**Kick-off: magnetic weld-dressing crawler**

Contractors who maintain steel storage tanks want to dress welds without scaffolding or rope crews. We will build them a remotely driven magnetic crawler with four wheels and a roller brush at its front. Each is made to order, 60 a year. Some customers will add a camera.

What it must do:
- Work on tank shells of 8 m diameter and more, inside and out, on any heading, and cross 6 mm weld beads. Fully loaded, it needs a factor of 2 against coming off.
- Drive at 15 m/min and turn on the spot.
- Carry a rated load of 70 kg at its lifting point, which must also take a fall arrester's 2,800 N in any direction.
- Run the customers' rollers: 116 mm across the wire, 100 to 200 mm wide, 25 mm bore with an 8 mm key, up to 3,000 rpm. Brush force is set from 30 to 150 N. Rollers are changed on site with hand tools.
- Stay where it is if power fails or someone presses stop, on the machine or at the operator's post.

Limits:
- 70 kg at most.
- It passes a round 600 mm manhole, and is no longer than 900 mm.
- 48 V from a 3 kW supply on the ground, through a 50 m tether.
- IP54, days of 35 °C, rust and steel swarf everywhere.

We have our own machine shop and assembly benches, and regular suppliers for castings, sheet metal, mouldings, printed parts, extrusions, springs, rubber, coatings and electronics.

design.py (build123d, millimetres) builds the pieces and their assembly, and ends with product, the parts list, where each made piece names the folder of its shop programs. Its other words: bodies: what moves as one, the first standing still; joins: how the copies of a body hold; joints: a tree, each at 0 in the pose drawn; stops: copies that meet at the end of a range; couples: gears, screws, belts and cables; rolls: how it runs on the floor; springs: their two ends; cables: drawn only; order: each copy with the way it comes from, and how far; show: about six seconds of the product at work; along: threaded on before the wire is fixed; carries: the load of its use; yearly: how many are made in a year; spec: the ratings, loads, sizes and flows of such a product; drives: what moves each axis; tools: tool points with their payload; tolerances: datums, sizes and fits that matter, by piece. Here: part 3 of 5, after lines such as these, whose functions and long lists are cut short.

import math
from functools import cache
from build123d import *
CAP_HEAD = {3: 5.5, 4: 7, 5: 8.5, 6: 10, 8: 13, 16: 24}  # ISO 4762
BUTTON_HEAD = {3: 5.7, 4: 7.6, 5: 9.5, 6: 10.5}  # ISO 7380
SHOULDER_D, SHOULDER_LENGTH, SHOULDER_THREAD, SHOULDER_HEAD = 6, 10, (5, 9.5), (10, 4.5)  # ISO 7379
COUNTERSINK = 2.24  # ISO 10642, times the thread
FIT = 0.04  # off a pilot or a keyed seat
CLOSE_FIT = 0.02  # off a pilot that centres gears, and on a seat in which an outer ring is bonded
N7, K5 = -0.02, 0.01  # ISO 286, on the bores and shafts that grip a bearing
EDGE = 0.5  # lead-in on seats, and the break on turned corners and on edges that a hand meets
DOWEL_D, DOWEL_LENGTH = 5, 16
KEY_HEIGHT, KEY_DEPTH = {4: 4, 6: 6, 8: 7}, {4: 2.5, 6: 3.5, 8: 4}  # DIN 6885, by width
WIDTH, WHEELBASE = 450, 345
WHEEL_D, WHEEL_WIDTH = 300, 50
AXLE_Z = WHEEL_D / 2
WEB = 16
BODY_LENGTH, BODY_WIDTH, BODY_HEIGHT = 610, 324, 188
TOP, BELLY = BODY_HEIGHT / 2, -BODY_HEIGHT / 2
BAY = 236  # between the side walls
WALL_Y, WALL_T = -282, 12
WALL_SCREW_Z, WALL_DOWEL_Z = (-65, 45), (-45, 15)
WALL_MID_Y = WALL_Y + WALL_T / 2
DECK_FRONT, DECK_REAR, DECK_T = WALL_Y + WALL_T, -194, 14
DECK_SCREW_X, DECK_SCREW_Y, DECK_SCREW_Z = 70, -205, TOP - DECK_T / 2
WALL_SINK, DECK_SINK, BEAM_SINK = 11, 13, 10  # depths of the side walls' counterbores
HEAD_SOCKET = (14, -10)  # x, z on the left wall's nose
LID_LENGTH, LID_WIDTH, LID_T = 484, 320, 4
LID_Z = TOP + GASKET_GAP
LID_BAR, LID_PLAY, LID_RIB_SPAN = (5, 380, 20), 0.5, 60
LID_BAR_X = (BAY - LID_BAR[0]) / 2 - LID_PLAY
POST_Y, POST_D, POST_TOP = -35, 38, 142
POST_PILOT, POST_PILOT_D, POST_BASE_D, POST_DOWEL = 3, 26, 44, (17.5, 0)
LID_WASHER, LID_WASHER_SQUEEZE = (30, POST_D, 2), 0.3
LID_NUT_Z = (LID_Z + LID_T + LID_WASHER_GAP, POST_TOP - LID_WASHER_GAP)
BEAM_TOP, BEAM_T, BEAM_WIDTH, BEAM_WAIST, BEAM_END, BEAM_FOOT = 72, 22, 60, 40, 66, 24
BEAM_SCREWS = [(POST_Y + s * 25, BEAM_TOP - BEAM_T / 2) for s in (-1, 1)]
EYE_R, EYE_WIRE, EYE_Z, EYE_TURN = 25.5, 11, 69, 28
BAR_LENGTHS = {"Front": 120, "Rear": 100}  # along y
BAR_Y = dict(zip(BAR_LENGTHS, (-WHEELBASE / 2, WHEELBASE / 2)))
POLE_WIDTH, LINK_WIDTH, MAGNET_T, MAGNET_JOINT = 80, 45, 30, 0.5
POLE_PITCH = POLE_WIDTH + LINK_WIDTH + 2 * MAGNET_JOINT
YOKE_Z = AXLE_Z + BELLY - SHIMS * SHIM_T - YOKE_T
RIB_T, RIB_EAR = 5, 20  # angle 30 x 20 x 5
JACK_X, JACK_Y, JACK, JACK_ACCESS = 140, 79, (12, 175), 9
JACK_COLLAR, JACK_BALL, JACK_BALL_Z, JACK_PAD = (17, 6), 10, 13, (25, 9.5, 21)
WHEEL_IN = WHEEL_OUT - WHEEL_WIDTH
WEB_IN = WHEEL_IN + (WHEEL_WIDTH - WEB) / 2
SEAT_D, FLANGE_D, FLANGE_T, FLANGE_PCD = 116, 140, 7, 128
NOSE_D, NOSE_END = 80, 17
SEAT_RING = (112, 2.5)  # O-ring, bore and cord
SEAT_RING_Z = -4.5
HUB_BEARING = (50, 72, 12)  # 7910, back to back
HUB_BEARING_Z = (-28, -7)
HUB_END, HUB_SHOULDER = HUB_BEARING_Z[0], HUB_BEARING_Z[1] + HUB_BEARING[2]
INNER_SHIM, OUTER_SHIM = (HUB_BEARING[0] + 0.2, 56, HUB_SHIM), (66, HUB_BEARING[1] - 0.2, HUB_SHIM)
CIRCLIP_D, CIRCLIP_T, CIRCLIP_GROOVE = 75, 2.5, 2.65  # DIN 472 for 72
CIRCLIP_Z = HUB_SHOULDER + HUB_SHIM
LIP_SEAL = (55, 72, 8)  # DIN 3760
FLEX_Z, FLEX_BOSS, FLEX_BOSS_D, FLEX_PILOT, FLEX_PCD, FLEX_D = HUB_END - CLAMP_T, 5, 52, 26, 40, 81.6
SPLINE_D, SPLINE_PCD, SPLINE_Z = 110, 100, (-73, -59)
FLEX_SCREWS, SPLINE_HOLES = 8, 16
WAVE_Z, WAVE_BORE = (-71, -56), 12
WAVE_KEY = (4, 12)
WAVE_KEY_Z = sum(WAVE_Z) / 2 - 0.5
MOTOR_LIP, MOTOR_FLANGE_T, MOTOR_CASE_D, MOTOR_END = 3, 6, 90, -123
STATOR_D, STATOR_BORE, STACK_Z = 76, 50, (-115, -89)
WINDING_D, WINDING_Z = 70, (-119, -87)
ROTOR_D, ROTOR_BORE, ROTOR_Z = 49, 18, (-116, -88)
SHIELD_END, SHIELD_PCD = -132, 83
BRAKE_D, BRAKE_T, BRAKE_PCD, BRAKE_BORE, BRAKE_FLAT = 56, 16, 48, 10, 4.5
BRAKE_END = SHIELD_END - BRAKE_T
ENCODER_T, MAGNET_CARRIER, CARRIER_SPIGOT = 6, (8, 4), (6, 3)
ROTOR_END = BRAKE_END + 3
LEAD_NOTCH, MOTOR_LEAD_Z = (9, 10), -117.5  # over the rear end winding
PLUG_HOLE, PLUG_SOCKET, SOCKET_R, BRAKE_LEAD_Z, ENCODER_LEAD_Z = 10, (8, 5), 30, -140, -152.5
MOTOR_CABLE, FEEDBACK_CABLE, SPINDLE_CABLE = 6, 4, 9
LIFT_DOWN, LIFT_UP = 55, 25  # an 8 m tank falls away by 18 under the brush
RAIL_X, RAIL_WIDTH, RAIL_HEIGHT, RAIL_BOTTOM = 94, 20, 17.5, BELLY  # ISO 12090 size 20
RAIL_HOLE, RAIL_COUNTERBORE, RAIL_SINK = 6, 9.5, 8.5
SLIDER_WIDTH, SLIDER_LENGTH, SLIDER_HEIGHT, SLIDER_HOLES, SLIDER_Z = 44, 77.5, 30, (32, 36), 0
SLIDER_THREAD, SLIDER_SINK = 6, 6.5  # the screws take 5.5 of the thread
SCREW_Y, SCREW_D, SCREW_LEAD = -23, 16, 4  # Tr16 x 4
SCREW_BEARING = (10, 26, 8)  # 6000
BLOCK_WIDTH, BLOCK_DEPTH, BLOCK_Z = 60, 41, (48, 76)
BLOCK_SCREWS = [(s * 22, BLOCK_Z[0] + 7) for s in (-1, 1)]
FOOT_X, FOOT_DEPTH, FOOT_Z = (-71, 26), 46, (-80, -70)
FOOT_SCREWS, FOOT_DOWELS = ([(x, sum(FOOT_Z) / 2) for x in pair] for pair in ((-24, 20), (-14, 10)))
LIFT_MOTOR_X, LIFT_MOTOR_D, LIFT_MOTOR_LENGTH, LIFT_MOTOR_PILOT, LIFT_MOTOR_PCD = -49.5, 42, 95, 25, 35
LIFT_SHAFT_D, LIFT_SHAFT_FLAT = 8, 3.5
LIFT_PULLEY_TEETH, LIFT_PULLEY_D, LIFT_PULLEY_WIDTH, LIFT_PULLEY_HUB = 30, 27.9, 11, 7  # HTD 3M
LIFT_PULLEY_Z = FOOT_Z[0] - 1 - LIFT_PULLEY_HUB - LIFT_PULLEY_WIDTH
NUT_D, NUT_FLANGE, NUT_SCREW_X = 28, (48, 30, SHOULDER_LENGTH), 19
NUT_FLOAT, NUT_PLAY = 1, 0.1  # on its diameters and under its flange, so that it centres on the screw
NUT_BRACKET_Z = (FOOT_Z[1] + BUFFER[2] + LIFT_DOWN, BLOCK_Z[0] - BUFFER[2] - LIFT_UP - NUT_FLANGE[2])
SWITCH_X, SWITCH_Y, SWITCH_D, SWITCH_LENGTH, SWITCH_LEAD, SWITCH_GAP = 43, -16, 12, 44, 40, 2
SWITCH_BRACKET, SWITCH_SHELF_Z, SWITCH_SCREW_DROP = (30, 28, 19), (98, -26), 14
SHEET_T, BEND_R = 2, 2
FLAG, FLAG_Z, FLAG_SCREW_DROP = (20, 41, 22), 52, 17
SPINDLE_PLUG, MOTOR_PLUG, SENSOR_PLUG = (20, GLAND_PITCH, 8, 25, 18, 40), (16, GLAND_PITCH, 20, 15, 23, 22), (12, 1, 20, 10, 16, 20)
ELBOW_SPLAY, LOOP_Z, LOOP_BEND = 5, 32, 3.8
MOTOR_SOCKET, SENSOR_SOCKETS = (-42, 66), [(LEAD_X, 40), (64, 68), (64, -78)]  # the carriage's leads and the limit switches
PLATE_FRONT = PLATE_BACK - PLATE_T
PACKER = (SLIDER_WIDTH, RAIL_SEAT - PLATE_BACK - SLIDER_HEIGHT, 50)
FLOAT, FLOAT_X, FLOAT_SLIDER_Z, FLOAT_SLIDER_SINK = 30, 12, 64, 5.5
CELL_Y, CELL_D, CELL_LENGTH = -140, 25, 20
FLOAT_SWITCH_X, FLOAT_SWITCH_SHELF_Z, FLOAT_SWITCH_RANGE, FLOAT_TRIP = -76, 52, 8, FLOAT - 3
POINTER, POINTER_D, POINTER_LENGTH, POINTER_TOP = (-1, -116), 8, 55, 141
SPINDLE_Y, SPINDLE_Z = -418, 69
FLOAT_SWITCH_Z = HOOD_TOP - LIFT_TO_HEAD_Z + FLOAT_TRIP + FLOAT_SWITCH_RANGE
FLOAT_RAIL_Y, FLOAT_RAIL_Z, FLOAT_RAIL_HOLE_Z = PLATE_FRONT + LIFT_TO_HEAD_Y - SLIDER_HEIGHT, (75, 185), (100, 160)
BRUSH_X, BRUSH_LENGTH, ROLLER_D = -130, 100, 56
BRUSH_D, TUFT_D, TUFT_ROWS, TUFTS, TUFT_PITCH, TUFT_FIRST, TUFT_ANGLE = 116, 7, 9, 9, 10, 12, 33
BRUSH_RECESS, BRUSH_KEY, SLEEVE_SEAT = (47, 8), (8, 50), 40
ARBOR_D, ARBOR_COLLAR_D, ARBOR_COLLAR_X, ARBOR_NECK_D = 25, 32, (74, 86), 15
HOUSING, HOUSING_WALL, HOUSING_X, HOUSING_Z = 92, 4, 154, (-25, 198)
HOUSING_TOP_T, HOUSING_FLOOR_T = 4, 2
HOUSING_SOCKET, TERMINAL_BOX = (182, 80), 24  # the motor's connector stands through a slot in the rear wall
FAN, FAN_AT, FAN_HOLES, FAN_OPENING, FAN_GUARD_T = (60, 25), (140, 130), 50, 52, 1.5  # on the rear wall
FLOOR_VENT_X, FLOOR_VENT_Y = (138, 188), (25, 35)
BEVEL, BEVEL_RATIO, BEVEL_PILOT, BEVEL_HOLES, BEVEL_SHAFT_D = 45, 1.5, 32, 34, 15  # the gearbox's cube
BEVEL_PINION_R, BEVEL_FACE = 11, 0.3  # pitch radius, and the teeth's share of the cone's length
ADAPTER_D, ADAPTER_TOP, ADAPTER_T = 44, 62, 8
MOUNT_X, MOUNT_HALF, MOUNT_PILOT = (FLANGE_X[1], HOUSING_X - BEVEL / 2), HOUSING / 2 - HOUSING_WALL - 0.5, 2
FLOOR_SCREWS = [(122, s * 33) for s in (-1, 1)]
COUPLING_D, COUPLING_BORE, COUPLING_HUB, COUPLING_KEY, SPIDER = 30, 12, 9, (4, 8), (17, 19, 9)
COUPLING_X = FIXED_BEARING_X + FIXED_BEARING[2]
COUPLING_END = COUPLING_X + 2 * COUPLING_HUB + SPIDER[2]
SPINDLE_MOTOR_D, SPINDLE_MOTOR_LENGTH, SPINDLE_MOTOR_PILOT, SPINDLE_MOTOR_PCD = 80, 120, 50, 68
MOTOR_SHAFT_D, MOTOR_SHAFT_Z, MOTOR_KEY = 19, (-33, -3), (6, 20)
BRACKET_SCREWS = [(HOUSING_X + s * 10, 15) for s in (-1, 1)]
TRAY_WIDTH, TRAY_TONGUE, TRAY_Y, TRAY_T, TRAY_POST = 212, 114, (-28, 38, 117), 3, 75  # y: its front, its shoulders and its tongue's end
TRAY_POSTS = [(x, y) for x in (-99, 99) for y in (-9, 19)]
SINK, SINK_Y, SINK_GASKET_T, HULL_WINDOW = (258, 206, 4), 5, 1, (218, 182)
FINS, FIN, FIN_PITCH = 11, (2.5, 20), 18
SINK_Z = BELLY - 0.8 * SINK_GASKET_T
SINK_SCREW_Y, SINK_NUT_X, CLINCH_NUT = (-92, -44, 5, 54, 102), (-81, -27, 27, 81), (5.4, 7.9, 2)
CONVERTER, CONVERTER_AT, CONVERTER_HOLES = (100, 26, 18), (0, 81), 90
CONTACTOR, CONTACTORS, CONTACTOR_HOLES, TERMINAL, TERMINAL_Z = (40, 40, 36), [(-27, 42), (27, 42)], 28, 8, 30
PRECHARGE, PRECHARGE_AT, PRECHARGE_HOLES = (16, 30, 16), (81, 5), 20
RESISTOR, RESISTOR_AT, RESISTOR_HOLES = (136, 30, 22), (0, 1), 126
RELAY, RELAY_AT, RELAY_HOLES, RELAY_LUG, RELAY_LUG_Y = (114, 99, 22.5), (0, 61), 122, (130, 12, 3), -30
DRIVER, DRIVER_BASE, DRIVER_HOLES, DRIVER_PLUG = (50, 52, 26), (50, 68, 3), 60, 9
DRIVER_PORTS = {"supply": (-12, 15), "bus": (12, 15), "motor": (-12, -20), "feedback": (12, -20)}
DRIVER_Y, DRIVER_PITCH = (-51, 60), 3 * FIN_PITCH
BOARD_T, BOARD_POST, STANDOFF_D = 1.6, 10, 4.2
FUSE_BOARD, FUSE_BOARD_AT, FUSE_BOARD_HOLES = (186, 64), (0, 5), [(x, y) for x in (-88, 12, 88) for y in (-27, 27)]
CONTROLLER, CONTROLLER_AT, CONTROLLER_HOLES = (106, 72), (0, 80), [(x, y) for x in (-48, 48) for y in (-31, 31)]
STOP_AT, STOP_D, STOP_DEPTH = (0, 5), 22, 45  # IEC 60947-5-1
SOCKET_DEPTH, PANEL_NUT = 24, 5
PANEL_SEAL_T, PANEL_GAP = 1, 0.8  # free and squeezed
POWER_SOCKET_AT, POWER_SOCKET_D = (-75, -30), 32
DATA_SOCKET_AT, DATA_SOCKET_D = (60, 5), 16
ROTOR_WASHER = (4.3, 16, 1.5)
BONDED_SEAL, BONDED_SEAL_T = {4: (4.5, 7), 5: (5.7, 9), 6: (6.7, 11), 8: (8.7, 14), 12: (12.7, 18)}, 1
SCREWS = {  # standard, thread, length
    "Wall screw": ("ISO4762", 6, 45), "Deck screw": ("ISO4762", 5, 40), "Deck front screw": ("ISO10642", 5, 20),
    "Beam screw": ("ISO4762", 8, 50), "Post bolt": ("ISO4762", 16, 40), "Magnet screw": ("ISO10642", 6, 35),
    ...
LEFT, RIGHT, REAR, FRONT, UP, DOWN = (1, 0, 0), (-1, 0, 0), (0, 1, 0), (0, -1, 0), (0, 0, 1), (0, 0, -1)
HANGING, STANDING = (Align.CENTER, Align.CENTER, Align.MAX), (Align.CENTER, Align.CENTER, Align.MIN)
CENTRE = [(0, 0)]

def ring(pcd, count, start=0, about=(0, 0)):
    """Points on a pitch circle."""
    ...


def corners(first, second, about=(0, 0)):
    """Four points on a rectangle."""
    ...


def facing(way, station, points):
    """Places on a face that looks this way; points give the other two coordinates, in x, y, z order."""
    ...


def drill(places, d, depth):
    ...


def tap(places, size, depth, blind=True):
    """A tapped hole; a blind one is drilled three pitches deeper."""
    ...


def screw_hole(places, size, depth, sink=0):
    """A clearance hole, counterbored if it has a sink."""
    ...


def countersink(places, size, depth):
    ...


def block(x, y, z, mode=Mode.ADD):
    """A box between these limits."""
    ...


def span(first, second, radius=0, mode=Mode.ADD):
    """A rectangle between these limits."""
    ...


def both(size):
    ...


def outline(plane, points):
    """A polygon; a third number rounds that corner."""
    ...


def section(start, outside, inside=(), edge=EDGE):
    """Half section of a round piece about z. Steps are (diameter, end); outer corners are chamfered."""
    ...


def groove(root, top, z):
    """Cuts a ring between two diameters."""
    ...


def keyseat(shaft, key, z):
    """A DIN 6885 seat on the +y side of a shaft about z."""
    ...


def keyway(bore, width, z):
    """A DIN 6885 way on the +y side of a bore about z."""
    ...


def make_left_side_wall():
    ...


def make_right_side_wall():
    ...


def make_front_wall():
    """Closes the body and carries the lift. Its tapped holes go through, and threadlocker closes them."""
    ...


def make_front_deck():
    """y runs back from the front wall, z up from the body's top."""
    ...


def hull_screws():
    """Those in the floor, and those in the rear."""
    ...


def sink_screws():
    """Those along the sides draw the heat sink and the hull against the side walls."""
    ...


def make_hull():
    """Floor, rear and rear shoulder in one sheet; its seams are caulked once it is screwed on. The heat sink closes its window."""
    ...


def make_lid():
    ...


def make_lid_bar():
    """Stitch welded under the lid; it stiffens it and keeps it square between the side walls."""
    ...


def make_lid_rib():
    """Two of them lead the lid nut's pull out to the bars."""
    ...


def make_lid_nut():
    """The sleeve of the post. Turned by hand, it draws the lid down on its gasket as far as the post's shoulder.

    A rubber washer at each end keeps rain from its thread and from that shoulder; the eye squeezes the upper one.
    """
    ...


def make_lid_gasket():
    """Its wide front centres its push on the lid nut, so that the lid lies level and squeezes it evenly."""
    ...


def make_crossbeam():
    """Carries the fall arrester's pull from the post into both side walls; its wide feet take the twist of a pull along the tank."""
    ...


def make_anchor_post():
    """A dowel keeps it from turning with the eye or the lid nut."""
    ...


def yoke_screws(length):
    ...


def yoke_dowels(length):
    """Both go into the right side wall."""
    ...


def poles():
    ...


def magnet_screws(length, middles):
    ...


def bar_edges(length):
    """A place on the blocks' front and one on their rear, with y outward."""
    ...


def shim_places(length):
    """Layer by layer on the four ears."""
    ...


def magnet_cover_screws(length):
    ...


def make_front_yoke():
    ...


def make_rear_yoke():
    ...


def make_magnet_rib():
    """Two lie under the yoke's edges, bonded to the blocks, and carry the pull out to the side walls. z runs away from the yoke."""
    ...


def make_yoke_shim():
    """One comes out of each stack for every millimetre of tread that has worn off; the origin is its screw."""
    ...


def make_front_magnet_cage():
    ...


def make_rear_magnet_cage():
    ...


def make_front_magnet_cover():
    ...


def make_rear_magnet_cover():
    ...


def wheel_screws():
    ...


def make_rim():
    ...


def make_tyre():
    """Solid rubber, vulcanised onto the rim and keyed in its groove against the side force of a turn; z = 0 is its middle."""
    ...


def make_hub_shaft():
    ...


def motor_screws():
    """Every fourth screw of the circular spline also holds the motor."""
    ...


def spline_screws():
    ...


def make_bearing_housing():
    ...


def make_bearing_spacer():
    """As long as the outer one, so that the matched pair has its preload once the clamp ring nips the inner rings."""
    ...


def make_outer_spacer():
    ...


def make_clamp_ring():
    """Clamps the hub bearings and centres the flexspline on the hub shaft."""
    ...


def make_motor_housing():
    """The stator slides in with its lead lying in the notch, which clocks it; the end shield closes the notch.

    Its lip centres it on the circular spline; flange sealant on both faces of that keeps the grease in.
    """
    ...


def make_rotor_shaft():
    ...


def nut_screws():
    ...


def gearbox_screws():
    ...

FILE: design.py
@cache
def make_housing_floor():
    with BuildPart() as floor:
        with BuildSketch():
            span((MOUNT_X[0] - HOUSING_X + 0.3, MOUNT_HALF), both(2 * MOUNT_HALF), 2)
            for s in -1, 1:
                span([x - HOUSING_X for x in FLOOR_VENT_X], [s * y for y in FLOOR_VENT_Y], 3, Mode.SUBTRACT)
        extrude(amount=HOUSING_FLOOR_T)
        screw_hole(facing(DOWN, 0, [(x - HOUSING_X, y) for x, y in FLOOR_SCREWS]), 4, HOUSING_FLOOR_T)
    return floor.part


# ================================================================ electrics
def drivers():
    """Front left, front right, rear left and rear right wheel, then lift and spindle; motor plugs outward."""
    front, rear = ([Pos(k * DRIVER_PITCH, y, SINK_Z) * Rot(0, 0, turn) for k in (1.5, -1.5, -0.5, 0.5)] for y, turn in zip(DRIVER_Y, (0, 180)))
    return front[:2] + rear[:2] + front[2:]


def driver_screws():
    return [(place.position.X, place.position.Y + s) for place in drivers() for s in both(DRIVER_HOLES)]


def board_posts():
    return [(at[0] + x, at[1] + y) for at, holes in ((FUSE_BOARD_AT, FUSE_BOARD_HOLES), (CONTROLLER_AT, CONTROLLER_HOLES)) for x, y in holes]


def relay_screws():
    return [(RELAY_AT[0] + s, RELAY_AT[1] + RELAY_LUG_Y) for s in both(RELAY_HOLES)]


def unit_screws():
    """Those of converter, contactors, precharge resistor and braking unit; all lie between fins."""
    return ([(CONVERTER_AT[0] + s, CONVERTER_AT[1]) for s in both(CONVERTER_HOLES)] + [(x, y + s) for x, y in CONTACTORS for s in both(CONTACTOR_HOLES)]
            + [(PRECHARGE_AT[0], PRECHARGE_AT[1] + s) for s in both(PRECHARGE_HOLES)] + [(RESISTOR_AT[0] + s, RESISTOR_AT[1]) for s in both(RESISTOR_HOLES)])


def sink_section():
    """z = 0 is the heat sink's upper face."""
    half, root, tip = SINK[0] / 2, -SINK[2], -SINK[2] - FIN[1]
    flanks = [(-1, root, 1), (-1, tip, 0.8), (1, tip, 0.8), (1, root, 1)]
    fins = [((k - (FINS - 1) / 2) * FIN_PITCH + s * FIN[0] / 2, z, r) for k in range(FINS) for s, z, r in flanks]
    return outline(Plane.XZ, [(half, root, EDGE), (half, 0, EDGE), (-half, 0, EDGE), (-half, root, EDGE), *fins])


@cache
def make_heat_sink():
    """The drivers lie on it in heat paste. It cools them in the open air and into the side walls, and comes out from below with all the electrics."""
    with BuildPart() as sink:
        extrude(Pos(0, SINK_Y) * sink_section(), SINK[1] / 2, both=True)
        screw_hole(facing(UP, 0, sink_screws() + unit_screws() + TRAY_POSTS), 4, SINK[2])
        tap(facing(UP, 0, driver_screws()), 3, SINK[2], blind=False)
    return sink.part


@cache
def make_sink_gasket():
    """Filled silicone of 1.5 W/m K, which seals and passes heat."""
    with BuildPart() as gasket:
        with BuildSketch(), Locations((0, SINK_Y)):
            RectangleRounded(*SINK[:2], 3)
            RectangleRounded(*HULL_WINDOW, 3, mode=Mode.SUBTRACT)
        extrude(amount=SINK_GASKET_T)
        screw_hole(facing(DOWN, 0, sink_screws()), 4, SINK_GASKET_T)
    return gasket.part


@cache
def make_tray():
    """Carries the two boards and the safety relay, and leaves the drivers' plugs open from above."""
    front, shoulder, rear = TRAY_Y
    half = [(TRAY_WIDTH / 2, front, 4), (TRAY_WIDTH / 2, shoulder, 4), (TRAY_TONGUE / 2, shoulder, 4), (TRAY_TONGUE / 2, rear, 4)]
    with BuildPart() as tray:
        extrude(outline(Plane.XY, half + [(-p[0], *p[1:]) for p in half[::-1]]), TRAY_T)
        screw_hole(facing(DOWN, 0, TRAY_POSTS), 4, TRAY_T)
        tap(facing(DOWN, 0, relay_screws()), 3, TRAY_T, blind=False)
        drill(facing(DOWN, 0, board_posts()), STANDOFF_D, TRAY_T)
    return tray.part


def bare_board(size, holes):
    with BuildPart() as board:
        Box(*size, BOARD_T, align=STANDING)
        drill(facing(DOWN, 0, holes), 3.2, BOARD_T)
    return board.part


@cache
def make_fuse_board():
    return bare_board(FUSE_BOARD, FUSE_BOARD_HOLES)


@cache
def make_controller_board():
    return bare_board(CONTROLLER, CONTROLLER_HOLES)


# ================================================================ bought parts
def hexagon(across, z, mode=Mode.ADD, turn=0):
    with BuildSketch(Plane.XY.offset(z[0])) as shape:
        RegularPolygon(across / 2, 6, major_radius=False, rotation=turn)
    extrude(shape.sketch, z[1] - z[0], mode=mode)


@cache
def screw_shape(standard, size, length):
    tip, r = 0.1 * size, size / 2
    cap, button, sunk = CAP_HEAD[size] / 2, BUTTON_HEAD.get(size, 0) / 2, COUNTERSINK * r
    head, socket = {
        "ISO4762": ([(r, 0), (cap, 0), (cap, 0.9 * size), (0.9 * cap, size)], 0.8),
        "ISO7380": ([(r, 0), (button, 0), (button, 0.1 * size), (0.8 * button, 0.35 * size), (0.45 * button, 0.55 * size)], 0.6),
        "ISO10642": ([(r, r - sunk), (sunk, 0)], 0.6),
        "ISO4026": ([(r, 0)], 0.5),
    }[standard]
    top = head[-1][1]
    with BuildPart() as part:
        revolve(outline(Plane.XZ, [(0, -length), (r - tip, -length), (r, tip - length), *head, (0, top)]), Axis.Z)
        hexagon(socket * size, (top - 0.4 * size, top), Mode.SUBTRACT)
    return part.part


def screws(name, places, datums=(Location(),)):
    return [datum * place * screw_shape(*SCREWS[name]) for datum in datums for place in places]


@cache
def make_jack_screw():
    """In service the robot drives on and off the steel over a wooden ramp; the four jacks free one that can't drive.

    With the lid off and the eye back on its post, a driver with a long bit runs them down in turn, 10 at a time. They lift the wheels
    by 100, where both bars together pull under 100 N. Run back up, the collar shuts the hole with its seal.
    """
    with BuildPart() as part:
        revolve(section(-JACK[1], [(JACK[0], 1), (6, JACK_BALL_Z)], edge=0.6), Axis.Z)
        hexagon(JACK_COLLAR[0], (0, JACK_COLLAR[1]), turn=30)
        with Locations((0, 0, JACK_BALL_Z)):
            Sphere(JACK_BALL / 2)
        hexagon(6, (-JACK[1], 8 - JACK[1]), Mode.SUBTRACT)
    return part.part


@cache
def make_jack_pad():
    """It stands still on the tank while the jack's ball turns in it."""
    d, start, sole = JACK_PAD
    with BuildPart() as part:
        revolve(outline(Plane.XZ, [(0, start), (8, start), (d / 2, sole - 3), (d / 2, sole, 1), (0, sole)]), Axis.Z)
        with Locations((0, 0, JACK_BALL_Z)):
            Sphere((JACK_BALL + FIT) / 2, mode=Mode.SUBTRACT)
    return part.part


@cache
def make_shoulder_screw():
    (size, length), (head, height) = SHOULDER_THREAD, SHOULDER_HEAD
    with BuildPart() as part:
        revolve(section(-SHOULDER_LENGTH - length, [(size, -SHOULDER_LENGTH), (SHOULDER_D - CLOSE_FIT, 0), (head, height)], edge=0.3), Axis.Z)
        hexagon(3, (2, height), Mode.SUBTRACT)
    return part.part


@cache
def make_clinch_nut():
    with BuildPart() as part:
        revolve(section(-0.9, [(CLINCH_NUT[0], 0), CLINCH_NUT[1:]], [(4, CLINCH_NUT[2])], 0), Axis.Z)
    return part.part


@cache
def round_part(bore, outside, length, edge=0):
    """Washers, rings, dowels and the like."""
    with BuildPart() as part:
        revolve(section(0, [(outside, length)], [(bore, length)], edge), Axis.Z)
    return part.part


@cache
def nut(thread, across, height):
    with BuildPart() as part:
        hexagon(across, (0, height))
        drill(facing(UP, height, CENTRE), thread, height)
    return part.part


@cache
def o_ring(bore, cord):
    with BuildPart() as part:
        Torus((bore + cord) / 2, cord / 2)
    return part.part


def ring_split(bearing):
    return bearing[0] + 0.32 * (bearing[1] - bearing[0])


def inner_ring(bearing):
    return round_part(bearing[0], ring_split(bearing), bearing[2], 0.4)


@cache
def outer_ring(bearing):
    """With its balls, cage and any seals as one ring below the faces"""
    bore, outside, width = bearing
    land = outside - 0.3 * (outside - bore)
    with BuildPart() as part:
        revolve(section(0, [(outside, width)], [(land, 0.3), (ring_split(bearing) + 0.1, width - 0.3), (land, width)], 0.4), Axis.Z)
    return part.part


@cache
def key(shaft, size):
    """A DIN 6885 A key where it lies in a shaft about z."""
    with BuildPart() as part:
        with BuildSketch(Plane.XZ.offset(KEY_DEPTH[size[0]] - shaft / 2)):
            SlotOverall(size[1], size[0], rotation=90)
        extrude(amount=-KEY_HEIGHT[size[0]])
    return part.part


@cache
def pole_magnet(length):
    """Its neighbours push it off the yoke, so two screws hold it besides the glue."""
    with BuildPart() as part:
        Box(POLE_WIDTH, length, MAGNET_T, align=HANGING)
        countersink(facing(DOWN, -MAGNET_T, magnet_screws(length, CENTRE)), 6, MAGNET_T)
    return part.part


@cache
def link_magnet(length):
    """A screw jig lowers it between two poles, which draw it onto the yoke."""
    with BuildPart() as part:
        Box(LINK_WIDTH, length, MAGNET_T, align=HANGING)
    return part.part


@cache
def make_eye():
    """Swivel lifting eye; z = 0 is the post."""
    with BuildPart() as part:
        revolve(section(-24, [(16, 0), (POST_D + 1, 7), (22, 41)]), Axis.Z)
        hexagon(32, (7, 29), turn=30)
        with Locations(Location((0, 0, EYE_Z), (0, 90, 0))):
            Torus(EYE_R, EYE_WIRE / 2)
    return part.part


@cache
def make_circlip():
    """Free, it is 76.5 across, so that it presses on the bottom of its groove."""
    with BuildPart() as part:
        add(round_part(HUB_BEARING[1] - 6, CIRCLIP_D, CIRCLIP_T))
        block(both(16), (0, CIRCLIP_D), (0, CIRCLIP_T), Mode.SUBTRACT)
    return part.part


@cache
def make_lip_seal():
    bore, outside, width = LIP_SEAL
    with BuildPart() as part:
        revolve(section(0, [(outside, width)], [(bore + 2, 1), (bore - 0.3, 2.5), (bore + 2, width)], 0), Axis.Z)
        groove(bore + 6, outside - 4, (0, width - 2))
    return part.part


@cache
def make_flexspline():
    boss = FLEX_Z - FLEX_BOSS
    with BuildPart() as part:
        revolve(section(SPLINE_Z[0], [(FLEX_D, FLEX_Z - 0.5), (FLEX_BOSS_D, FLEX_Z)], [(FLEX_D - 1.4, FLEX_Z - 1.5), (FLEX_PILOT, FLEX_Z)], 0), Axis.Z)
        revolve(section(boss, [(FLEX_BOSS_D, FLEX_Z)], [(FLEX_PILOT, FLEX_Z)], 0), Axis.Z)
        screw_hole(facing(UP, FLEX_Z, ring(FLEX_PCD, FLEX_SCREWS)), 8, FLEX_BOSS)
    return part.part


@cache
def make_circular_spline():
    with BuildPart() as part:
        revolve(section(SPLINE_Z[0], [(SPLINE_D - CLOSE_FIT, SPLINE_Z[1])], [(FLEX_D + 0.2, SPLINE_Z[1])]), Axis.Z)
        screw_hole(facing(UP, SPLINE_Z[1], ring(SPLINE_PCD, SPLINE_HOLES)), 5, SPLINE_Z[1] - SPLINE_Z[0])
    return part.part


@cache
def make_wave_generator():
    """The Oldham coupling between its hub and its cam lets it centre in the flexspline; they are drawn as one"""
    with BuildPart() as part:
        revolve(section(WAVE_Z[0], [(FLEX_D - 1.6, WAVE_Z[1] - 3), (24, WAVE_Z[1])], [(WAVE_BORE, WAVE_Z[1])], 0.3), Axis.Z)
        keyway(WAVE_BORE, WAVE_KEY[0], WAVE_Z)
    return part.part


@cache
def make_stator():
    """Laminations between two end windings; the lead leaves the rear one toward +y."""
    (start, end), (back, front), hollow = WINDING_Z, STACK_Z, STATOR_BORE + 4
    with BuildPart() as part:
        revolve(section(start, [(WINDING_D, back), (STATOR_D - FIT, front), (WINDING_D, end)], [(hollow, back), (STATOR_BORE, front), (hollow, end)]), Axis.Z)
    return part.part


def plug_socket(z):
    """A keyed socket on the rim of the brake or the encoder, open toward +y."""
    width, height = PLUG_SOCKET
    block(both(width), (SOCKET_R - 6, SOCKET_R), (z - height / 2, z + height / 2))
    block(both(width - 2), (SOCKET_R - 1, SOCKET_R), (z - height / 2 + 1, z + height / 2 - 1), Mode.SUBTRACT)


@cache
def make_brake():
    with BuildPart() as part:
        revolve(section(BRAKE_END, [(BRAKE_D, SHIELD_END)], [(17, SHIELD_END - 5.1), (41, SHIELD_END - 1.9), (17, SHIELD_END)]), Axis.Z)
        screw_hole(facing(UP, SHIELD_END, ring(BRAKE_PCD, 3, 30)), 3, BRAKE_T)
        plug_socket(BRAKE_LEAD_Z)
    return part.part


@cache
def make_brake_disc():
    with BuildPart() as part:
        revolve(section(BRAKE_END + 3, [(16, SHIELD_END - 5), (40, SHIELD_END - 2), (16, SHIELD_END - 0.5)], edge=0), Axis.Z)
        extrude(flatted(Plane.XY.offset(BRAKE_END), BRAKE_BORE, BRAKE_FLAT), BRAKE_T, mode=Mode.SUBTRACT)
    return part.part


def flatted(plane, d, flat):
    """A round with a flat on its +y side."""
    with BuildSketch(plane) as shape:
        Circle(d / 2)
        span(both(d), (flat, d), mode=Mode.SUBTRACT)
    return shape.sketch


@cache
def make_encoder():
    """A round board on three hollow legs, its chip facing the magnet."""
    legs, back = facing(UP, BRAKE_END, ring(BRAKE_PCD, 3, 30)), BRAKE_END - ENCODER_T
    with BuildPart() as part:
        revolve(section(back, [(BRAKE_D, back + 3), (7, back + 4)], edge=0), Axis.Z)
        with Locations(*legs):
            Cylinder(3.2, ENCODER_T, align=HANGING)
        screw_hole(legs, 3, ENCODER_T)
        plug_socket(ENCODER_LEAD_Z)
    return part.part


@cache
def make_encoder_magnet():
    """Its carrier keeps it clear of the steel shaft, which would short its field."""
    outside = [(MAGNET_CARRIER[0], ROTOR_END), (CARRIER_SPIGOT[0], ROTOR_END + CARRIER_SPIGOT[1] - 0.5)]
    with BuildPart() as part:
        revolve(section(ROTOR_END - MAGNET_CARRIER[1], outside, edge=0.3), Axis.Z)
    return part.part


@cache
def grommet(hole, cable):
    """A slit rubber sleeve that is put round its cable; z = 0 is under its flange."""
    with BuildPart() as part:
        revolve(section(-2.5, [(hole - FIT, 0), (hole + 2, 1.5)], [(cable, 1.5)], 0.3), Axis.Z)
    return part.part


@cache
def make_motor_grommet():
    """Fills the notch in the motor housing, round the lead."""
    (width, depth), outside = LEAD_NOTCH, MOTOR_CASE_D / 2
    with BuildPart() as part:
        block(both(width), (STATOR_D / 2 + 0.5, outside), (MOTOR_END, MOTOR_END + depth))
        block(both(width + 3), (outside, outside + 1.5), (MOTOR_END, MOTOR_END + depth + 1.5))
        drill(facing(REAR, outside + 1.5, [(0, MOTOR_LEAD_Z)]), MOTOR_CABLE, depth)
    return part.part


def rail_section(z, play=0):
    x, neck, top = RAIL_WIDTH / 2 + play, RAIL_WIDTH / 2 - 2.5 + play, -RAIL_HEIGHT - play
    half = [(x, 0), (x, -4.5 - play), (neck, -7), (neck, -10), (x, -12.5 + play), (x, top + 1.5), (x - 1.5, top)]
    return outline(Plane.XY.offset(z), half + [(-a, b) for a, b in half[::-1]])


@cache
def rail(ends, holes):
    with BuildPart() as part:
        extrude(rail_section(ends[0]), ends[1] - ends[0], dir=UP)
        for d, depth in (RAIL_HOLE, RAIL_HEIGHT), (RAIL_COUNTERBORE, RAIL_SINK):
            drill(facing(FRONT, -RAIL_HEIGHT, [(0, z) for z in holes]), d, depth)
    return part.part


@cache
def make_slider():
    with BuildPart() as part:
        block(both(SLIDER_WIDTH), (-SLIDER_HEIGHT, -4.6), both(PACKER[2]))
        block(both(SLIDER_WIDTH - 1), (1 - SLIDER_HEIGHT, -4.6), both(SLIDER_LENGTH))
        extrude(rail_section(0, FIT), SLIDER_LENGTH, both=True, mode=Mode.SUBTRACT)
        drill(facing(FRONT, -SLIDER_HEIGHT, corners(*SLIDER_HOLES)), 5, SLIDER_THREAD)
    return part.part


@cache
def make_lead_screw():
    """Bought with its ends machined; its trapezoidal thread is drawn plain"""
    shoulder = BLOCK_Z[1] - 2 * SCREW_BEARING[2]
    outside = [(LIFT_SHAFT_D - FIT, FOOT_Z[0] - 1), (SCREW_BEARING[0] + K5, FOOT_Z[1] + 1), (SCREW_D, BLOCK_Z[0]), (14, shoulder),
               (SCREW_BEARING[0] + K5, BLOCK_Z[1] - 1), (SCREW_BEARING[0], BLOCK_Z[1] + 7)]
    with BuildPart() as part:
        revolve(section(LIFT_PULLEY_Z, outside, edge=0.3), Axis.Z)
        block(both(LIFT_SHAFT_D), (-LIFT_SHAFT_D, -LIFT_SHAFT_FLAT), (LIFT_PULLEY_Z, FOOT_Z[0] - 2), Mode.SUBTRACT)
    return part.part


@cache
def make_lead_nut():
    """z = 0 is the nut bracket's top."""
    with BuildPart() as part:
        with BuildSketch(Plane.XY.offset(NUT_PLAY)):
            Circle(NUT_FLANGE[0] / 2)
            Rectangle(*NUT_FLANGE[:2], mode=Mode.INTERSECT)
        extrude(amount=NUT_FLANGE[2] - NUT_PLAY)
        revolve(section(NUT_BRACKET_Z[0] - NUT_BRACKET_Z[1], [(NUT_D, NUT_PLAY)], edge=0), Axis.Z)
        drill(facing(UP, NUT_FLANGE[2], CENTRE), SCREW_D + 0.1, 30)
        drill(facing(UP, NUT_FLANGE[2], [(x, 0) for x, _ in nut_screws()]), SHOULDER_D + NUT_FLOAT, NUT_FLANGE[2])
    return part.part


@cache
def make_lift_motor():
    """Planetary stage, motor and encoder; z = 0 is its flange."""
    outside = [(LIFT_MOTOR_PILOT - FIT, 0), (LIFT_MOTOR_D, 36), (LIFT_MOTOR_D - 2, 80), (LIFT_MOTOR_D - 6, LIFT_MOTOR_LENGTH)]
    with BuildPart() as part:
        revolve(section(-3, outside, [(12.1, 20), (0, LIFT_MOTOR_LENGTH)]), Axis.Z)
        drill(facing(DOWN, 0, ring(LIFT_MOTOR_PCD, 4, 45)), 4, 8)
    return part.part


@cache
def make_lift_motor_shaft():
    end, neck = LIFT_PULLEY_Z - FOOT_Z[1], FOOT_Z[0] - 1 - FOOT_Z[1]
    with BuildPart() as part:
        revolve(section(end, [(LIFT_SHAFT_D - FIT, neck), (12, 19.9)], edge=0.3), Axis.Z)
        block(both(LIFT_SHAFT_D), (-LIFT_SHAFT_D, -LIFT_SHAFT_FLAT), (end, neck - 1), Mode.SUBTRACT)
    return part.part


def toothed(d, teeth, width, gap):
    """The body of an HTD pulley between its two flanges."""
    with BuildSketch() as wheel:
        Circle(d / 2)
        with PolarLocations(d / 2 - gap / 6, teeth):
            Circle(gap / 2, mode=Mode.SUBTRACT)
    extrude(wheel.sketch, width)
    for z in 0, width - 0.8:
        with Locations((0, 0, z)):
            Cylinder(d / 2 + 2.2, 0.8, align=STANDING)


@cache
def make_lift_pulley():
    top = LIFT_PULLEY_WIDTH + LIFT_PULLEY_HUB
    with BuildPart() as part:
        toothed(LIFT_PULLEY_D, LIFT_PULLEY_TEETH, LIFT_PULLEY_WIDTH, 1.8)
        Cylinder(9, top, align=STANDING)
        drill(facing(UP, top, CENTRE), LIFT_SHAFT_D, top)
        drill(facing(FRONT, -9, [(0, top - LIFT_PULLEY_HUB / 2)]), 4, 9)
    return part.part


@cache
def belt(centres, pulley, width, thickness):
    """It runs along x from the origin; only its back is drawn, without the teeth"""
    with BuildPart() as part:
        with BuildSketch(), Locations((centres / 2, 0)):
            SlotCenterToCenter(centres, pulley + 2 * thickness)
            SlotCenterToCenter(centres, pulley, mode=Mode.SUBTRACT)
        extrude(amount=width / 2, both=True)
    return part.part


@cache
def make_limit_switch():
    """z = 0 is its sensing face; a lamp sits in the other end, beside the lead."""
    with BuildPart() as part:
        revolve(section(0, [(SWITCH_D, SWITCH_LENGTH)], [(0, SWITCH_LENGTH - 3), (6, SWITCH_LENGTH)]), Axis.Z)
    return part.part


@cache
def elbow_plug(thread_d, _, length, d, rise, leg):
    """A panel connector with its angled, keyed plug; the cable leaves toward +y."""
    with BuildPart() as part:
        revolve(section(-length, [(thread_d, 0), (max(d, thread_d + 2), 4), (d, rise + d / 2 + 1)]), Axis.Z)
        with Locations(*facing(REAR, 0, [(0, rise)])):
            Cylinder(0.4 * d, leg, align=STANDING)
    return part.part


@cache
def make_load_cell():
    with BuildPart() as part:
        revolve(section(0, [(14, 1), (CELL_D, CELL_LENGTH - 1), (14, CELL_LENGTH)], [(6, 8), (0, CELL_LENGTH - 8), (6, CELL_LENGTH)], 0), Axis.Z)
    return part.part


@cache
def make_pointer_pin():
    with BuildPart() as part:
        revolve(section(0, [(POINTER_D, POINTER_LENGTH)], edge=0.3), Axis.Z)
        drill(facing(DOWN, 0, CENTRE), 5, 8)
    return part.part


@cache
def make_brush():
    """Tufts of steel wire in a keyed hub; z = 0 is the end sleeve's end."""
    rows = [Rot(0, 0, 90 + TUFT_ANGLE + 360 * k / TUFT_ROWS) * Pos(0, 0, TUFT_FIRST + n * TUFT_PITCH) * Rot(0, 90, 0) * Pos(0, 0, BRUSH_D / 2)
            for k in range(TUFT_ROWS) for n in range(TUFTS)]
    with BuildPart() as part:
        revolve(section(0, [(ROLLER_D, BRUSH_LENGTH)], [BRUSH_RECESS, (ARBOR_D, BRUSH_LENGTH)]), Axis.Z)
        with Locations(*rows):
            Cylinder(TUFT_D / 2, (BRUSH_D - ROLLER_D) / 2 + 2, align=HANGING)
        keyway(ARBOR_D, BRUSH_KEY[0], (0, BRUSH_LENGTH))
    return part.part


@cache
def slotted_nut(thread, outside, height):
    """DIN 981."""
    with BuildPart() as part:
        revolve(section(0, [(outside, height)], [(thread, height)], 0), Axis.Z)
        with PolarLocations(outside / 2, 4):
            Box(4, 3 if thread < 20 else 5, height, align=STANDING, mode=Mode.SUBTRACT)
    return part.part


def jaws(count, start, bore, z):
    """Claws of an eighth of a turn each."""
    flank = COUPLING_D * math.tan(math.radians(22.5))
    with BuildSketch(Plane.XY.offset(z[0])) as claws:
        with PolarLocations(0, count, start):
            Polygon((0, 0), (COUPLING_D, -flank), (COUPLING_D, flank), align=None)
        Circle(bore / 2, mode=Mode.SUBTRACT)
        Circle(COUPLING_D / 2, mode=Mode.INTERSECT)
    extrude(claws.sketch, z[1] - z[0])


@cache
def make_coupling_hub():
    with BuildPart() as part:
        revolve(section(0, [(COUPLING_D, COUPLING_HUB)], [(COUPLING_BORE, COUPLING_HUB)], 0), Axis.Z)
        jaws(2, 45, SPIDER[1] + 0.4, (COUPLING_HUB, COUPLING_HUB + SPIDER[2] - 0.5))
        keyway(COUPLING_BORE, COUPLING_KEY[0], (0, COUPLING_HUB))
    return part.part


@cache
def make_spider():
    with BuildPart() as part:
        add(round_part(*SPIDER))
        jaws(4, 0, SPIDER[0] + 1, (0, SPIDER[2]))
    return part.part


def spindle_motor_screws():
    return ring(SPINDLE_MOTOR_PCD, 4, 22.5)


def gearbox_holes():
    """Toward the gear mount, and toward the cover bracket."""
    return facing(RIGHT, -BEVEL / 2, gearbox_screws()) + facing(FRONT, -BEVEL / 2, [(x - HOUSING_X, z) for x, z in BRACKET_SCREWS])


@cache
def make_gearbox():
    """A cube about the crossing of its axes, with the motor's adapter on top; its bearings are left out"""
    outlet, inlet = facing(RIGHT, -BEVEL / 2, CENTRE), facing(UP, ADAPTER_TOP, CENTRE)
    with BuildPart() as part:
        Box(BEVEL, BEVEL, BEVEL)
        revolve(section(BEVEL / 2, [(ADAPTER_D, ADAPTER_TOP - ADAPTER_T), (SPINDLE_MOTOR_D, ADAPTER_TOP)], edge=0), Axis.Z)
        with Locations(*outlet):
            Cylinder((BEVEL_PILOT - FIT) / 2, MOUNT_PILOT, align=STANDING)
        drill(facing(RIGHT, -BEVEL / 2 - MOUNT_PILOT, CENTRE), BEVEL_SHAFT_D + 0.1, BEVEL - 4)
        drill(facing(LEFT, BEVEL_PINION_R + 1, CENTRE), 2 * BEVEL_PINION_R * BEVEL_RATIO + 2, 2 * BEVEL_PINION_R + 6)
        drill(facing(UP, BEVEL_PINION_R * BEVEL_RATIO + 3, CENTRE), 2 * BEVEL_PINION_R + 2, BEVEL / 2)
        for d, depth in (SPINDLE_MOTOR_PILOT, 3.5), (ADAPTER_D - 10, ADAPTER_TOP - 25), (BEVEL_SHAFT_D + 0.1, ADAPTER_TOP):
            drill(inlet, d, depth)
        screw_hole(facing(UP, ADAPTER_TOP, spindle_motor_screws()), 5, ADAPTER_T)
        drill(gearbox_holes(), 4, 8)
    return part.part


def bevel_gear(radius, apex, way, distance):
    """The pitch cone of a gear about z, its heel so far from the apex; the teeth are left out"""
    toe = 1 - BEVEL_FACE
    rim = [(toe * radius - FIT, toe * distance), (radius - FIT, distance), (radius - FIT, distance + 2)]
    revolve(outline(Plane.XZ, [(r, apex + way * z) for r, z in [(0, rim[0][1]), *rim, (0, rim[-1][1])]][::way]), Axis.Z)


@cache
def make_gearbox_output():
    """z is the head's x."""
    outside = [(COUPLING_BORE - CLOSE_FIT, COUPLING_END), (BEVEL_SHAFT_D, HOUSING_X + 16.4)]
    with BuildPart() as part:
        revolve(section(COUPLING_END - COUPLING_HUB, outside, edge=0.3), Axis.Z)
        bevel_gear(BEVEL_PINION_R * BEVEL_RATIO, HOUSING_X, -1, BEVEL_PINION_R)
        keyseat(COUPLING_BORE, COUPLING_KEY, COUPLING_END - COUPLING_HUB / 2)
    return part.part


@cache
def make_gearbox_input():
    """Its hollow end takes the motor's shaft."""
    floor, top = ADAPTER_TOP + MOTOR_SHAFT_Z[0] - 0.1, ADAPTER_TOP + MOTOR_SHAFT_Z[1] - 1
    with BuildPart() as part:
        revolve(section(BEVEL_PINION_R * BEVEL_RATIO, [(BEVEL_SHAFT_D, 25.1), (ADAPTER_D - 12, top)], [(0, floor), (MOTOR_SHAFT_D, top)]), Axis.Z)
        bevel_gear(BEVEL_PINION_R, 0, 1, BEVEL_PINION_R * BEVEL_RATIO)
        keyway(MOTOR_SHAFT_D, MOTOR_KEY[0], (floor, top))
    return part.part


def motor_socket():
    return facing(REAR, HOUSING / 2, [(HOUSING_SOCKET[0] - HOUSING_X, HOUSING_SOCKET[1] - ADAPTER_TOP)])[0]

@cache
def make_spindle_motor():
    """z = 0 is its flange."""
    with BuildPart() as part:
        revolve(section(MOTOR_SHAFT_Z[1], [(SPINDLE_MOTOR_PILOT - FIT, 0), (SPINDLE_MOTOR_D, SPINDLE_MOTOR_LENGTH)], [(22.1, 100), (0, SPINDLE_MOTOR_LENGTH)], 1), Axis.Z)
        with Locations(motor_socket()):
            Box(TERMINAL_BOX, TERMINAL_BOX, HOUSING / 2, align=HANGING)
        drill([motor_socket()], SPINDLE_PLUG[0], SPINDLE_PLUG[2] + 2)
        drill(facing(DOWN, 0, spindle_motor_screws()), 5, 10)
    return part.part


@cache
def make_spindle_motor_shaft():
    with BuildPart() as part:
        revolve(section(MOTOR_SHAFT_Z[0], [(MOTOR_SHAFT_D - CLOSE_FIT, MOTOR_SHAFT_Z[1]), (22, 99.9)]), Axis.Z)
        keyseat(MOTOR_SHAFT_D, MOTOR_KEY, sum(MOTOR_SHAFT_Z) / 2)
    return part.part


def fan_frame(height, bores):
    """A square with rings cut out of it, which a cross holds together."""
    with BuildPart() as part:
        with BuildSketch():
            RectangleRounded(FAN[0], FAN[0], 4)
            for k, d in enumerate(bores):
                Circle(d / 2, mode=Mode.ADD if k % 2 else Mode.SUBTRACT)
            for turn in 45, -45:
                Rectangle(FAN[0], 2.5, rotation=turn)
        extrude(amount=height)
        screw_hole(facing(UP, height, corners(FAN_HOLES, FAN_HOLES)), 4, height)
    return part.part


@cache
def make_fan():
    """Frame, struts and hub; its blades are left out"""
    return fan_frame(FAN[1], (FAN[0] - 3, 28))


@cache
def make_fan_guard():
    return fan_frame(FAN_GUARD_T, (57, 47, 44, 34, 31, 21))


@cache
def blanking_plug(d, wall):
    with BuildPart() as part:
        revolve(section(-wall - 1.2, [(d + 1, -wall), (d, 0), (d + 1.5, 0.5)], [(d - 3, -1), (0, 0.5)], 0), Axis.Z)
    return part.part


@cache
def make_converter():
    with BuildPart() as part:
        Box(*CONVERTER, align=STANDING)
        drill(facing(DOWN, 0, [(x, 0) for x in both(CONVERTER_HOLES)]), 4, 9)
    return part.part


@cache
def make_contactor():
    with BuildPart() as part:
        Box(*CONTACTOR, align=STANDING)
        with Locations((0, 0, TERMINAL_Z)):
            Box(12, CONTACTOR[1] + TERMINAL, 12)
        drill(facing(DOWN, 0, [(0, y) for y in both(CONTACTOR_HOLES)]), 4, 9)
    return part.part


@cache
def make_precharge_resistor():
    with BuildPart() as part:
        Box(*PRECHARGE, align=STANDING)
        drill(facing(DOWN, 0, [(0, y) for y in both(PRECHARGE_HOLES)]), 4, 9)
    return part.part


@cache
def make_safety_relay():
    """It lies flat under the tray, on two lugs; its plug is at the rear."""
    with BuildPart() as part:
        Box(*RELAY, align=HANGING)
        with Locations((0, RELAY_LUG_Y)):
            Box(*RELAY_LUG, align=HANGING)
        screw_hole(facing(UP, 0, [(x, RELAY_LUG_Y) for x in both(RELAY_HOLES)]), 3, RELAY_LUG[2])
    return part.part


@cache
def make_braking_unit():
    with BuildPart() as part:
        Box(*RESISTOR, align=STANDING)
        with Locations(*[(0, y, RESISTOR[2]) for y in (-8, 0, 8)]):
            Box(RESISTOR[0], 4, 8, mode=Mode.SUBTRACT)
        drill(facing(DOWN, 0, [(x, 0) for x in both(RESISTOR_HOLES)]), 4, 9)
    return part.part


@cache
def make_driver():
    """With the keyed plugs of its four sockets."""
    with BuildPart() as part:
        Box(*DRIVER, align=STANDING)
        Box(*DRIVER_BASE, align=STANDING)
        with Locations(*[(x, y, DRIVER[2]) for x, y in DRIVER_PORTS.values()]):
            Box(19, 12, DRIVER_PLUG - 5, align=STANDING)
            Box(16, 9, DRIVER_PLUG, align=STANDING)
        screw_hole(facing(DOWN, 0, [(0, y) for y in both(DRIVER_HOLES)]), 3, DRIVER_BASE[2])
    return part.part


@cache
def make_tray_post():
    with BuildPart() as part:
        hexagon(8, (0, TRAY_POST))
        drill(facing(DOWN, 0, CENTRE) + facing(UP, TRAY_POST, CENTRE), 4, 10)
    return part.part


@cache
def make_stop_button():
    """z = 0 is the underside of its flange."""
    with BuildPart() as part:
        revolve(section(-STOP_DEPTH, [(STOP_D, 0), (30, 8), (18, 14), (40, 24)], edge=1.5), Axis.Z)
    return part.part


def panel_seal(d):
    return round_part(d, d + 7, PANEL_SEAL_T)


@cache
def panel_socket(d):
    """z = 0 is the underside of its flange; a key in its mouth takes the plug one way only."""
    with BuildPart() as part:
        revolve(section(-SOCKET_DEPTH, [(d, 0), (d + 8, 3), (d + 2, 15)], [(0, 4), (d - 4, 15)]), Axis.Z)
        block((-1, 1), (d / 2 - 4, d / 2), (4, 14))
    return part.part


# ================================================================ datums
BODY = Pos(0, 0, AXLE_Z)
LIFT = Pos(0, WALL_Y, AXLE_Z)
HEAD = Pos(0, SPINDLE_Y, SPINDLE_Z)
WHEELS = ["front left", "front right", "rear left", "rear right"]
DRIVES = [Pos(s * BODY_WIDTH / 2, y, AXLE_Z) * Rot(0, 0, 90 - 90 * s) * facing(LEFT, 0, CENTRE)[0] for y in both(WHEELBASE) for s in (1, -1)]
BARS = {end: Pos(0, y, YOKE_Z) for end, y in BAR_Y.items()}
LEAD_SCREW = LIFT * Pos(0, SCREW_Y)
LIFT_MOTOR = LEAD_SCREW * Pos(LIFT_MOTOR_X, 0)
SWITCHES = [LIFT * Pos(SWITCH_X, SWITCH_Y, FLAG_Z + LIFT_UP + SWITCH_GAP),
            LIFT * Pos(SWITCH_X, SWITCH_Y, FLAG_Z - SHEET_T - LIFT_DOWN - SWITCH_GAP) * Rot(180, 0, 0)]
FLOAT_BRACKET = LIFT * Pos(FLOAT_SWITCH_X, PLATE_FRONT, FLOAT_SWITCH_SHELF_Z)
FLOAT_SWITCH = LIFT * Pos(FLOAT_SWITCH_X, PLATE_FRONT + SWITCH_Y, FLOAT_SWITCH_Z) * Rot(0, 0, 45)
SWITCH_BRACKETS = [LIFT * Pos(SWITCH_X, 0, z) for z in SWITCH_SHELF_Z] + [FLOAT_BRACKET]
ARBOR = HEAD * facing(LEFT, 0, CENTRE)[0]
GEARBOX = HEAD * Pos(HOUSING_X, 0)
SPINDLE_MOTOR = GEARBOX * Pos(0, 0, ADAPTER_TOP)
COUPLING = [ARBOR * Pos(0, 0, COUPLING_X), ARBOR * Pos(0, 0, COUPLING_END) * Rot(0, 180, 0)]
FAN_SEAT = HEAD * facing(REAR, HOUSING / 2, [FAN_AT])[0]
FLOAT_RAIL = HEAD * Pos(FLOAT_X, FLOAT_RAIL_Y) * Rot(0, 0, 180)
ELBOWS = [BODY * facing(FRONT, -BODY_LENGTH / 2, [(BAY / 2 + HEAD_SOCKET[0], HEAD_SOCKET[1])])[0] * Rot(0, 0, 180 - ELBOW_SPLAY),
          SPINDLE_MOTOR * motor_socket() * Rot(0, 0, -ELBOW_SPLAY)]
MOTOR_ELBOW = LIFT * facing(FRONT, 0, [MOTOR_SOCKET])[0] * Rot(0, 0, 180)
SENSOR_ELBOWS = [LIFT * place for place in facing(FRONT, 0, SENSOR_SOCKETS)]
POST = BODY * Pos(0, POST_Y, BEAM_TOP)
STOP, POWER_SOCKET, DATA_SOCKET = (BODY * p for p in facing(REAR, BODY_LENGTH / 2 + PANEL_GAP, [STOP_AT, POWER_SOCKET_AT, DATA_SOCKET_AT]))
PANEL_SEALS = {"Stop button seal": STOP_D, "Power socket seal": POWER_SOCKET_D, "Data socket seal": DATA_SOCKET_D}


def sides(station, points):
    """Places on the left face, then on the right one."""
    return facing(LEFT, station, points) + facing(RIGHT, -station, points)


SEALED = {  # screws whose clearance holes lead into the body; each sits on a bonded seal
    "Beam screw": [BODY * p for p in sides(BODY_WIDTH / 2 - BEAM_SINK, BEAM_SCREWS)],
    "Jack screw": [BODY * p for p in facing(DOWN, BELLY, corners(2 * JACK_X, 2 * JACK_Y))],
    "Block screw": [LIFT * p for p in facing(REAR, WALL_T, BLOCK_SCREWS)],
    "Foot screw": [LIFT * p for p in facing(REAR, WALL_T, FOOT_SCREWS)],
    "Unit screw": [BODY * p for p in facing(DOWN, SINK_Z - SINK[2], unit_screws())],
    "Post screw": [BODY * p for p in facing(DOWN, SINK_Z - SINK[2], TRAY_POSTS)],
}


def sealed_size(name):
    return SCREWS[name][1] if name in SCREWS else JACK[0]


def seals(name):
    return [place * round_part(*BONDED_SEAL[sealed_size(name)], BONDED_SEAL_T) for place in SEALED[name]]


def sealed_screws(name):
    return screws(name, [place * Pos(0, 0, BONDED_SEAL_T) for place in SEALED[name]])


def each(datums, shape, *heights):
    return [datum * Pos(0, 0, z) * shape for datum in datums for z in heights or [0]]


def on(datum, places, shape):
    return [datum * place * shape for place in places]


def on_bars(places):
    """Places on both magnet bars, which depend on the bar's length."""
    return [BARS[end] * place for end, length in BAR_LENGTHS.items() for place in places(length)]


if __name__ == "__main__":
    assembly = Compound(children=[
        BODY * Pos(-BAY / 2, 0) * make_right_side_wall(),  # Right side wall-1
        BODY * Pos(BAY / 2, 0) * make_left_side_wall(),  # Left side wall-1
        LIFT * make_front_wall(),  # Front wall-1
        BODY * Pos(0, DECK_FRONT, TOP) * make_front_deck(),  # Front deck-1
        BODY * make_hull(),  # Hull-1
        BODY * Pos(0, 0, LID_Z) * make_lid(),  # Lid-1
        *[BODY * Rot(0, 0, turn) * Pos(LID_BAR_X, 0, LID_Z) * make_lid_bar() for turn in (180, 0)],  # Lid bar
        *[BODY * Pos(0, POST_Y + y, LID_Z) * make_lid_rib() for y in both(LID_RIB_SPAN)],  # Lid rib
        BODY * Pos(0, 0, LID_Z) * make_lid_gasket(),  # Lid gasket-1
        POST * make_crossbeam(),  # Crossbeam-1
        POST * make_anchor_post(),  # Anchor post-1
        POST * Pos(*POST_DOWEL, -DOWEL_LENGTH / 2) * round_part(0, DOWEL_D, DOWEL_LENGTH, EDGE),  # Post dowel-1
        *each([BODY * Pos(0, POST_Y)], round_part(*LID_WASHER), LID_Z + LID_T, LID_NUT_Z[1]),  # Lid washer
        BODY * Pos(0, POST_Y) * make_lid_nut(),  # Lid nut-1
        BODY * Pos(0, POST_Y, POST_TOP) * Rot(0, 0, EYE_TURN) * make_eye(),  # Lifting eye-1
        *screws("Post bolt", facing(DOWN, BEAM_TOP - BEAM_T, [(0, POST_Y)]), [BODY]),  # Post bolt
        *on(BODY, sides((BAY - DOWEL_LENGTH) / 2, [(WALL_MID_Y, z) for z in WALL_DOWEL_Z]), round_part(0, DOWEL_D, DOWEL_LENGTH, EDGE)),  # Wall dowel
        *screws("Wall screw", sides(BODY_WIDTH / 2 - WALL_SINK, [(WALL_MID_Y, z) for z in WALL_SCREW_Z]), [BODY]),  # Wall screw
        *screws("Deck screw", sides(BODY_WIDTH / 2 - DECK_SINK, [(DECK_SCREW_Y, DECK_SCREW_Z)]), [BODY]),  # Deck screw
        *screws("Deck front screw", facing(FRONT, 0, [(x, DECK_SCREW_Z) for x in both(2 * DECK_SCREW_X)]), [LIFT]),  # Deck front screw
        *seals("Beam screw"),  # Beam screw seal
        *sealed_screws("Beam screw"),  # Beam screw
        *seals("Jack screw"),  # Jack screw seal
        *each(SEALED["Jack screw"], make_jack_screw(), BONDED_SEAL_T),  # Jack screw
        *each(SEALED["Jack screw"], make_jack_pad(), BONDED_SEAL_T),  # Jack pad
        *screws("Hull screw", facing(DOWN, BELLY, hull_screws()[0]) + facing(REAR, BODY_LENGTH / 2, hull_screws()[1]), [BODY]),  # Hull screw

        BARS["Front"] * make_front_yoke(),  # Front yoke-1
        *on(BARS["Front"], facing(UP, 0, poles()), pole_magnet(BAR_LENGTHS["Front"])),  # Front pole magnet
        *[BARS["Front"] * Pos(x, 0) * link_magnet(BAR_LENGTHS["Front"]) for x in both(POLE_PITCH)],  # Front link magnet
        BARS["Front"] * make_front_magnet_cage(),  # Front magnet cage-1
        BARS["Front"] * make_front_magnet_cover(),  # Front magnet cover-1
        BARS["Rear"] * make_rear_yoke(),  # Rear yoke-1
        *on(BARS["Rear"], facing(UP, 0, poles()), pole_magnet(BAR_LENGTHS["Rear"])),  # Rear pole magnet
        *[BARS["Rear"] * Pos(x, 0) * link_magnet(BAR_LENGTHS["Rear"]) for x in both(POLE_PITCH)],  # Rear link magnet
        BARS["Rear"] * make_rear_magnet_cage(),  # Rear magnet cage-1
        BARS["Rear"] * make_rear_magnet_cover(),  # Rear magnet cover-1
        *[place * Rot(0, 180, 0) * make_magnet_rib() for place in on_bars(bar_edges)],  # Magnet rib
        *screws("Magnet screw", on_bars(lambda length: facing(DOWN, -MAGNET_T, magnet_screws(length, poles())))),  # Magnet screw
        *screws("Magnet cover screw", on_bars(magnet_cover_screws)),  # Magnet cover screw
        *each(on_bars(lambda length: facing(UP, 0, yoke_dowels(length))), round_part(0, DOWEL_D, DOWEL_LENGTH, EDGE)),  # Yoke dowel
        *each(on_bars(shim_places), make_yoke_shim()),  # Yoke shim
        *screws("Yoke screw", on_bars(lambda length: facing(DOWN, -RIB_T, yoke_screws(length)))),  # Yoke screw

        *each(DRIVES, make_rim()),  # Rim
        *each(DRIVES, make_tyre(), WHEEL_IN + WHEEL_WIDTH / 2),  # Tyre
        *screws("Wheel screw", facing(UP, WEB_IN + WEB, wheel_screws()), DRIVES),  # Wheel screw
        *each(DRIVES, make_bearing_housing()),  # Bearing housing
        *each(DRIVES, o_ring(*SEAT_RING), SEAT_RING_Z),  # Drive O-ring
        *screws("Drive screw", facing(UP, FLANGE_T, ring(FLANGE_PCD, 6)), DRIVES),  # Drive screw
        *each(DRIVES, outer_ring(HUB_BEARING), *HUB_BEARING_Z),  # Hub bearing outer
        *each(DRIVES, inner_ring(HUB_BEARING), *HUB_BEARING_Z),  # Hub bearing inner
        *each(DRIVES, make_bearing_spacer(), HUB_END + HUB_BEARING[2]),  # Bearing spacer
        *each(DRIVES, make_outer_spacer(), HUB_END + HUB_BEARING[2]),  # Outer spacer
        *each(DRIVES, round_part(*INNER_SHIM), HUB_SHOULDER),  # Inner shim
        *each(DRIVES, round_part(*OUTER_SHIM), HUB_SHOULDER),  # Outer shim
        *each(DRIVES, make_circlip(), CIRCLIP_Z),  # Circlip
        *each(DRIVES, make_lip_seal(), NOSE_END - LIP_SEAL[2]),  # Lip seal
        *each(DRIVES, make_hub_shaft()),  # Hub shaft
        *each(DRIVES, make_clamp_ring(), FLEX_Z),  # Clamp ring
        *each(DRIVES, make_flexspline()),  # Flexspline
        *screws("Flexspline screw", facing(DOWN, FLEX_Z - FLEX_BOSS, ring(FLEX_PCD, FLEX_SCREWS)), DRIVES),  # Flexspline screw
        *each(DRIVES, make_circular_spline()),  # Circular spline
        *screws("Spline screw", facing(DOWN, SPLINE_Z[0], spline_screws()), DRIVES),  # Spline screw
        *each(DRIVES, make_wave_generator()),  # Wave generator
        *each(DRIVES, key(WAVE_BORE, WAVE_KEY), WAVE_KEY_Z),  # Wave key
        *each(DRIVES, round_part(*ROTOR_WASHER), WAVE_Z[1]),  # Rotor end washer
        *screws("Wave screw", facing(UP, WAVE_Z[1] + ROTOR_WASHER[2], CENTRE), DRIVES),  # Wave screw
        *each(DRIVES, make_motor_housing()),  # Motor housing
        *screws("Motor screw", facing(DOWN, SPLINE_Z[0] - MOTOR_FLANGE_T, motor_screws()), DRIVES),  # Motor screw
        *each(DRIVES, make_stator()),  # Wheel stator
        *each(DRIVES, round_part(ROTOR_BORE, ROTOR_D, ROTOR_Z[1] - ROTOR_Z[0], EDGE), ROTOR_Z[0]),  # Wheel rotor
        *each(DRIVES, make_rotor_shaft()),  # Rotor shaft
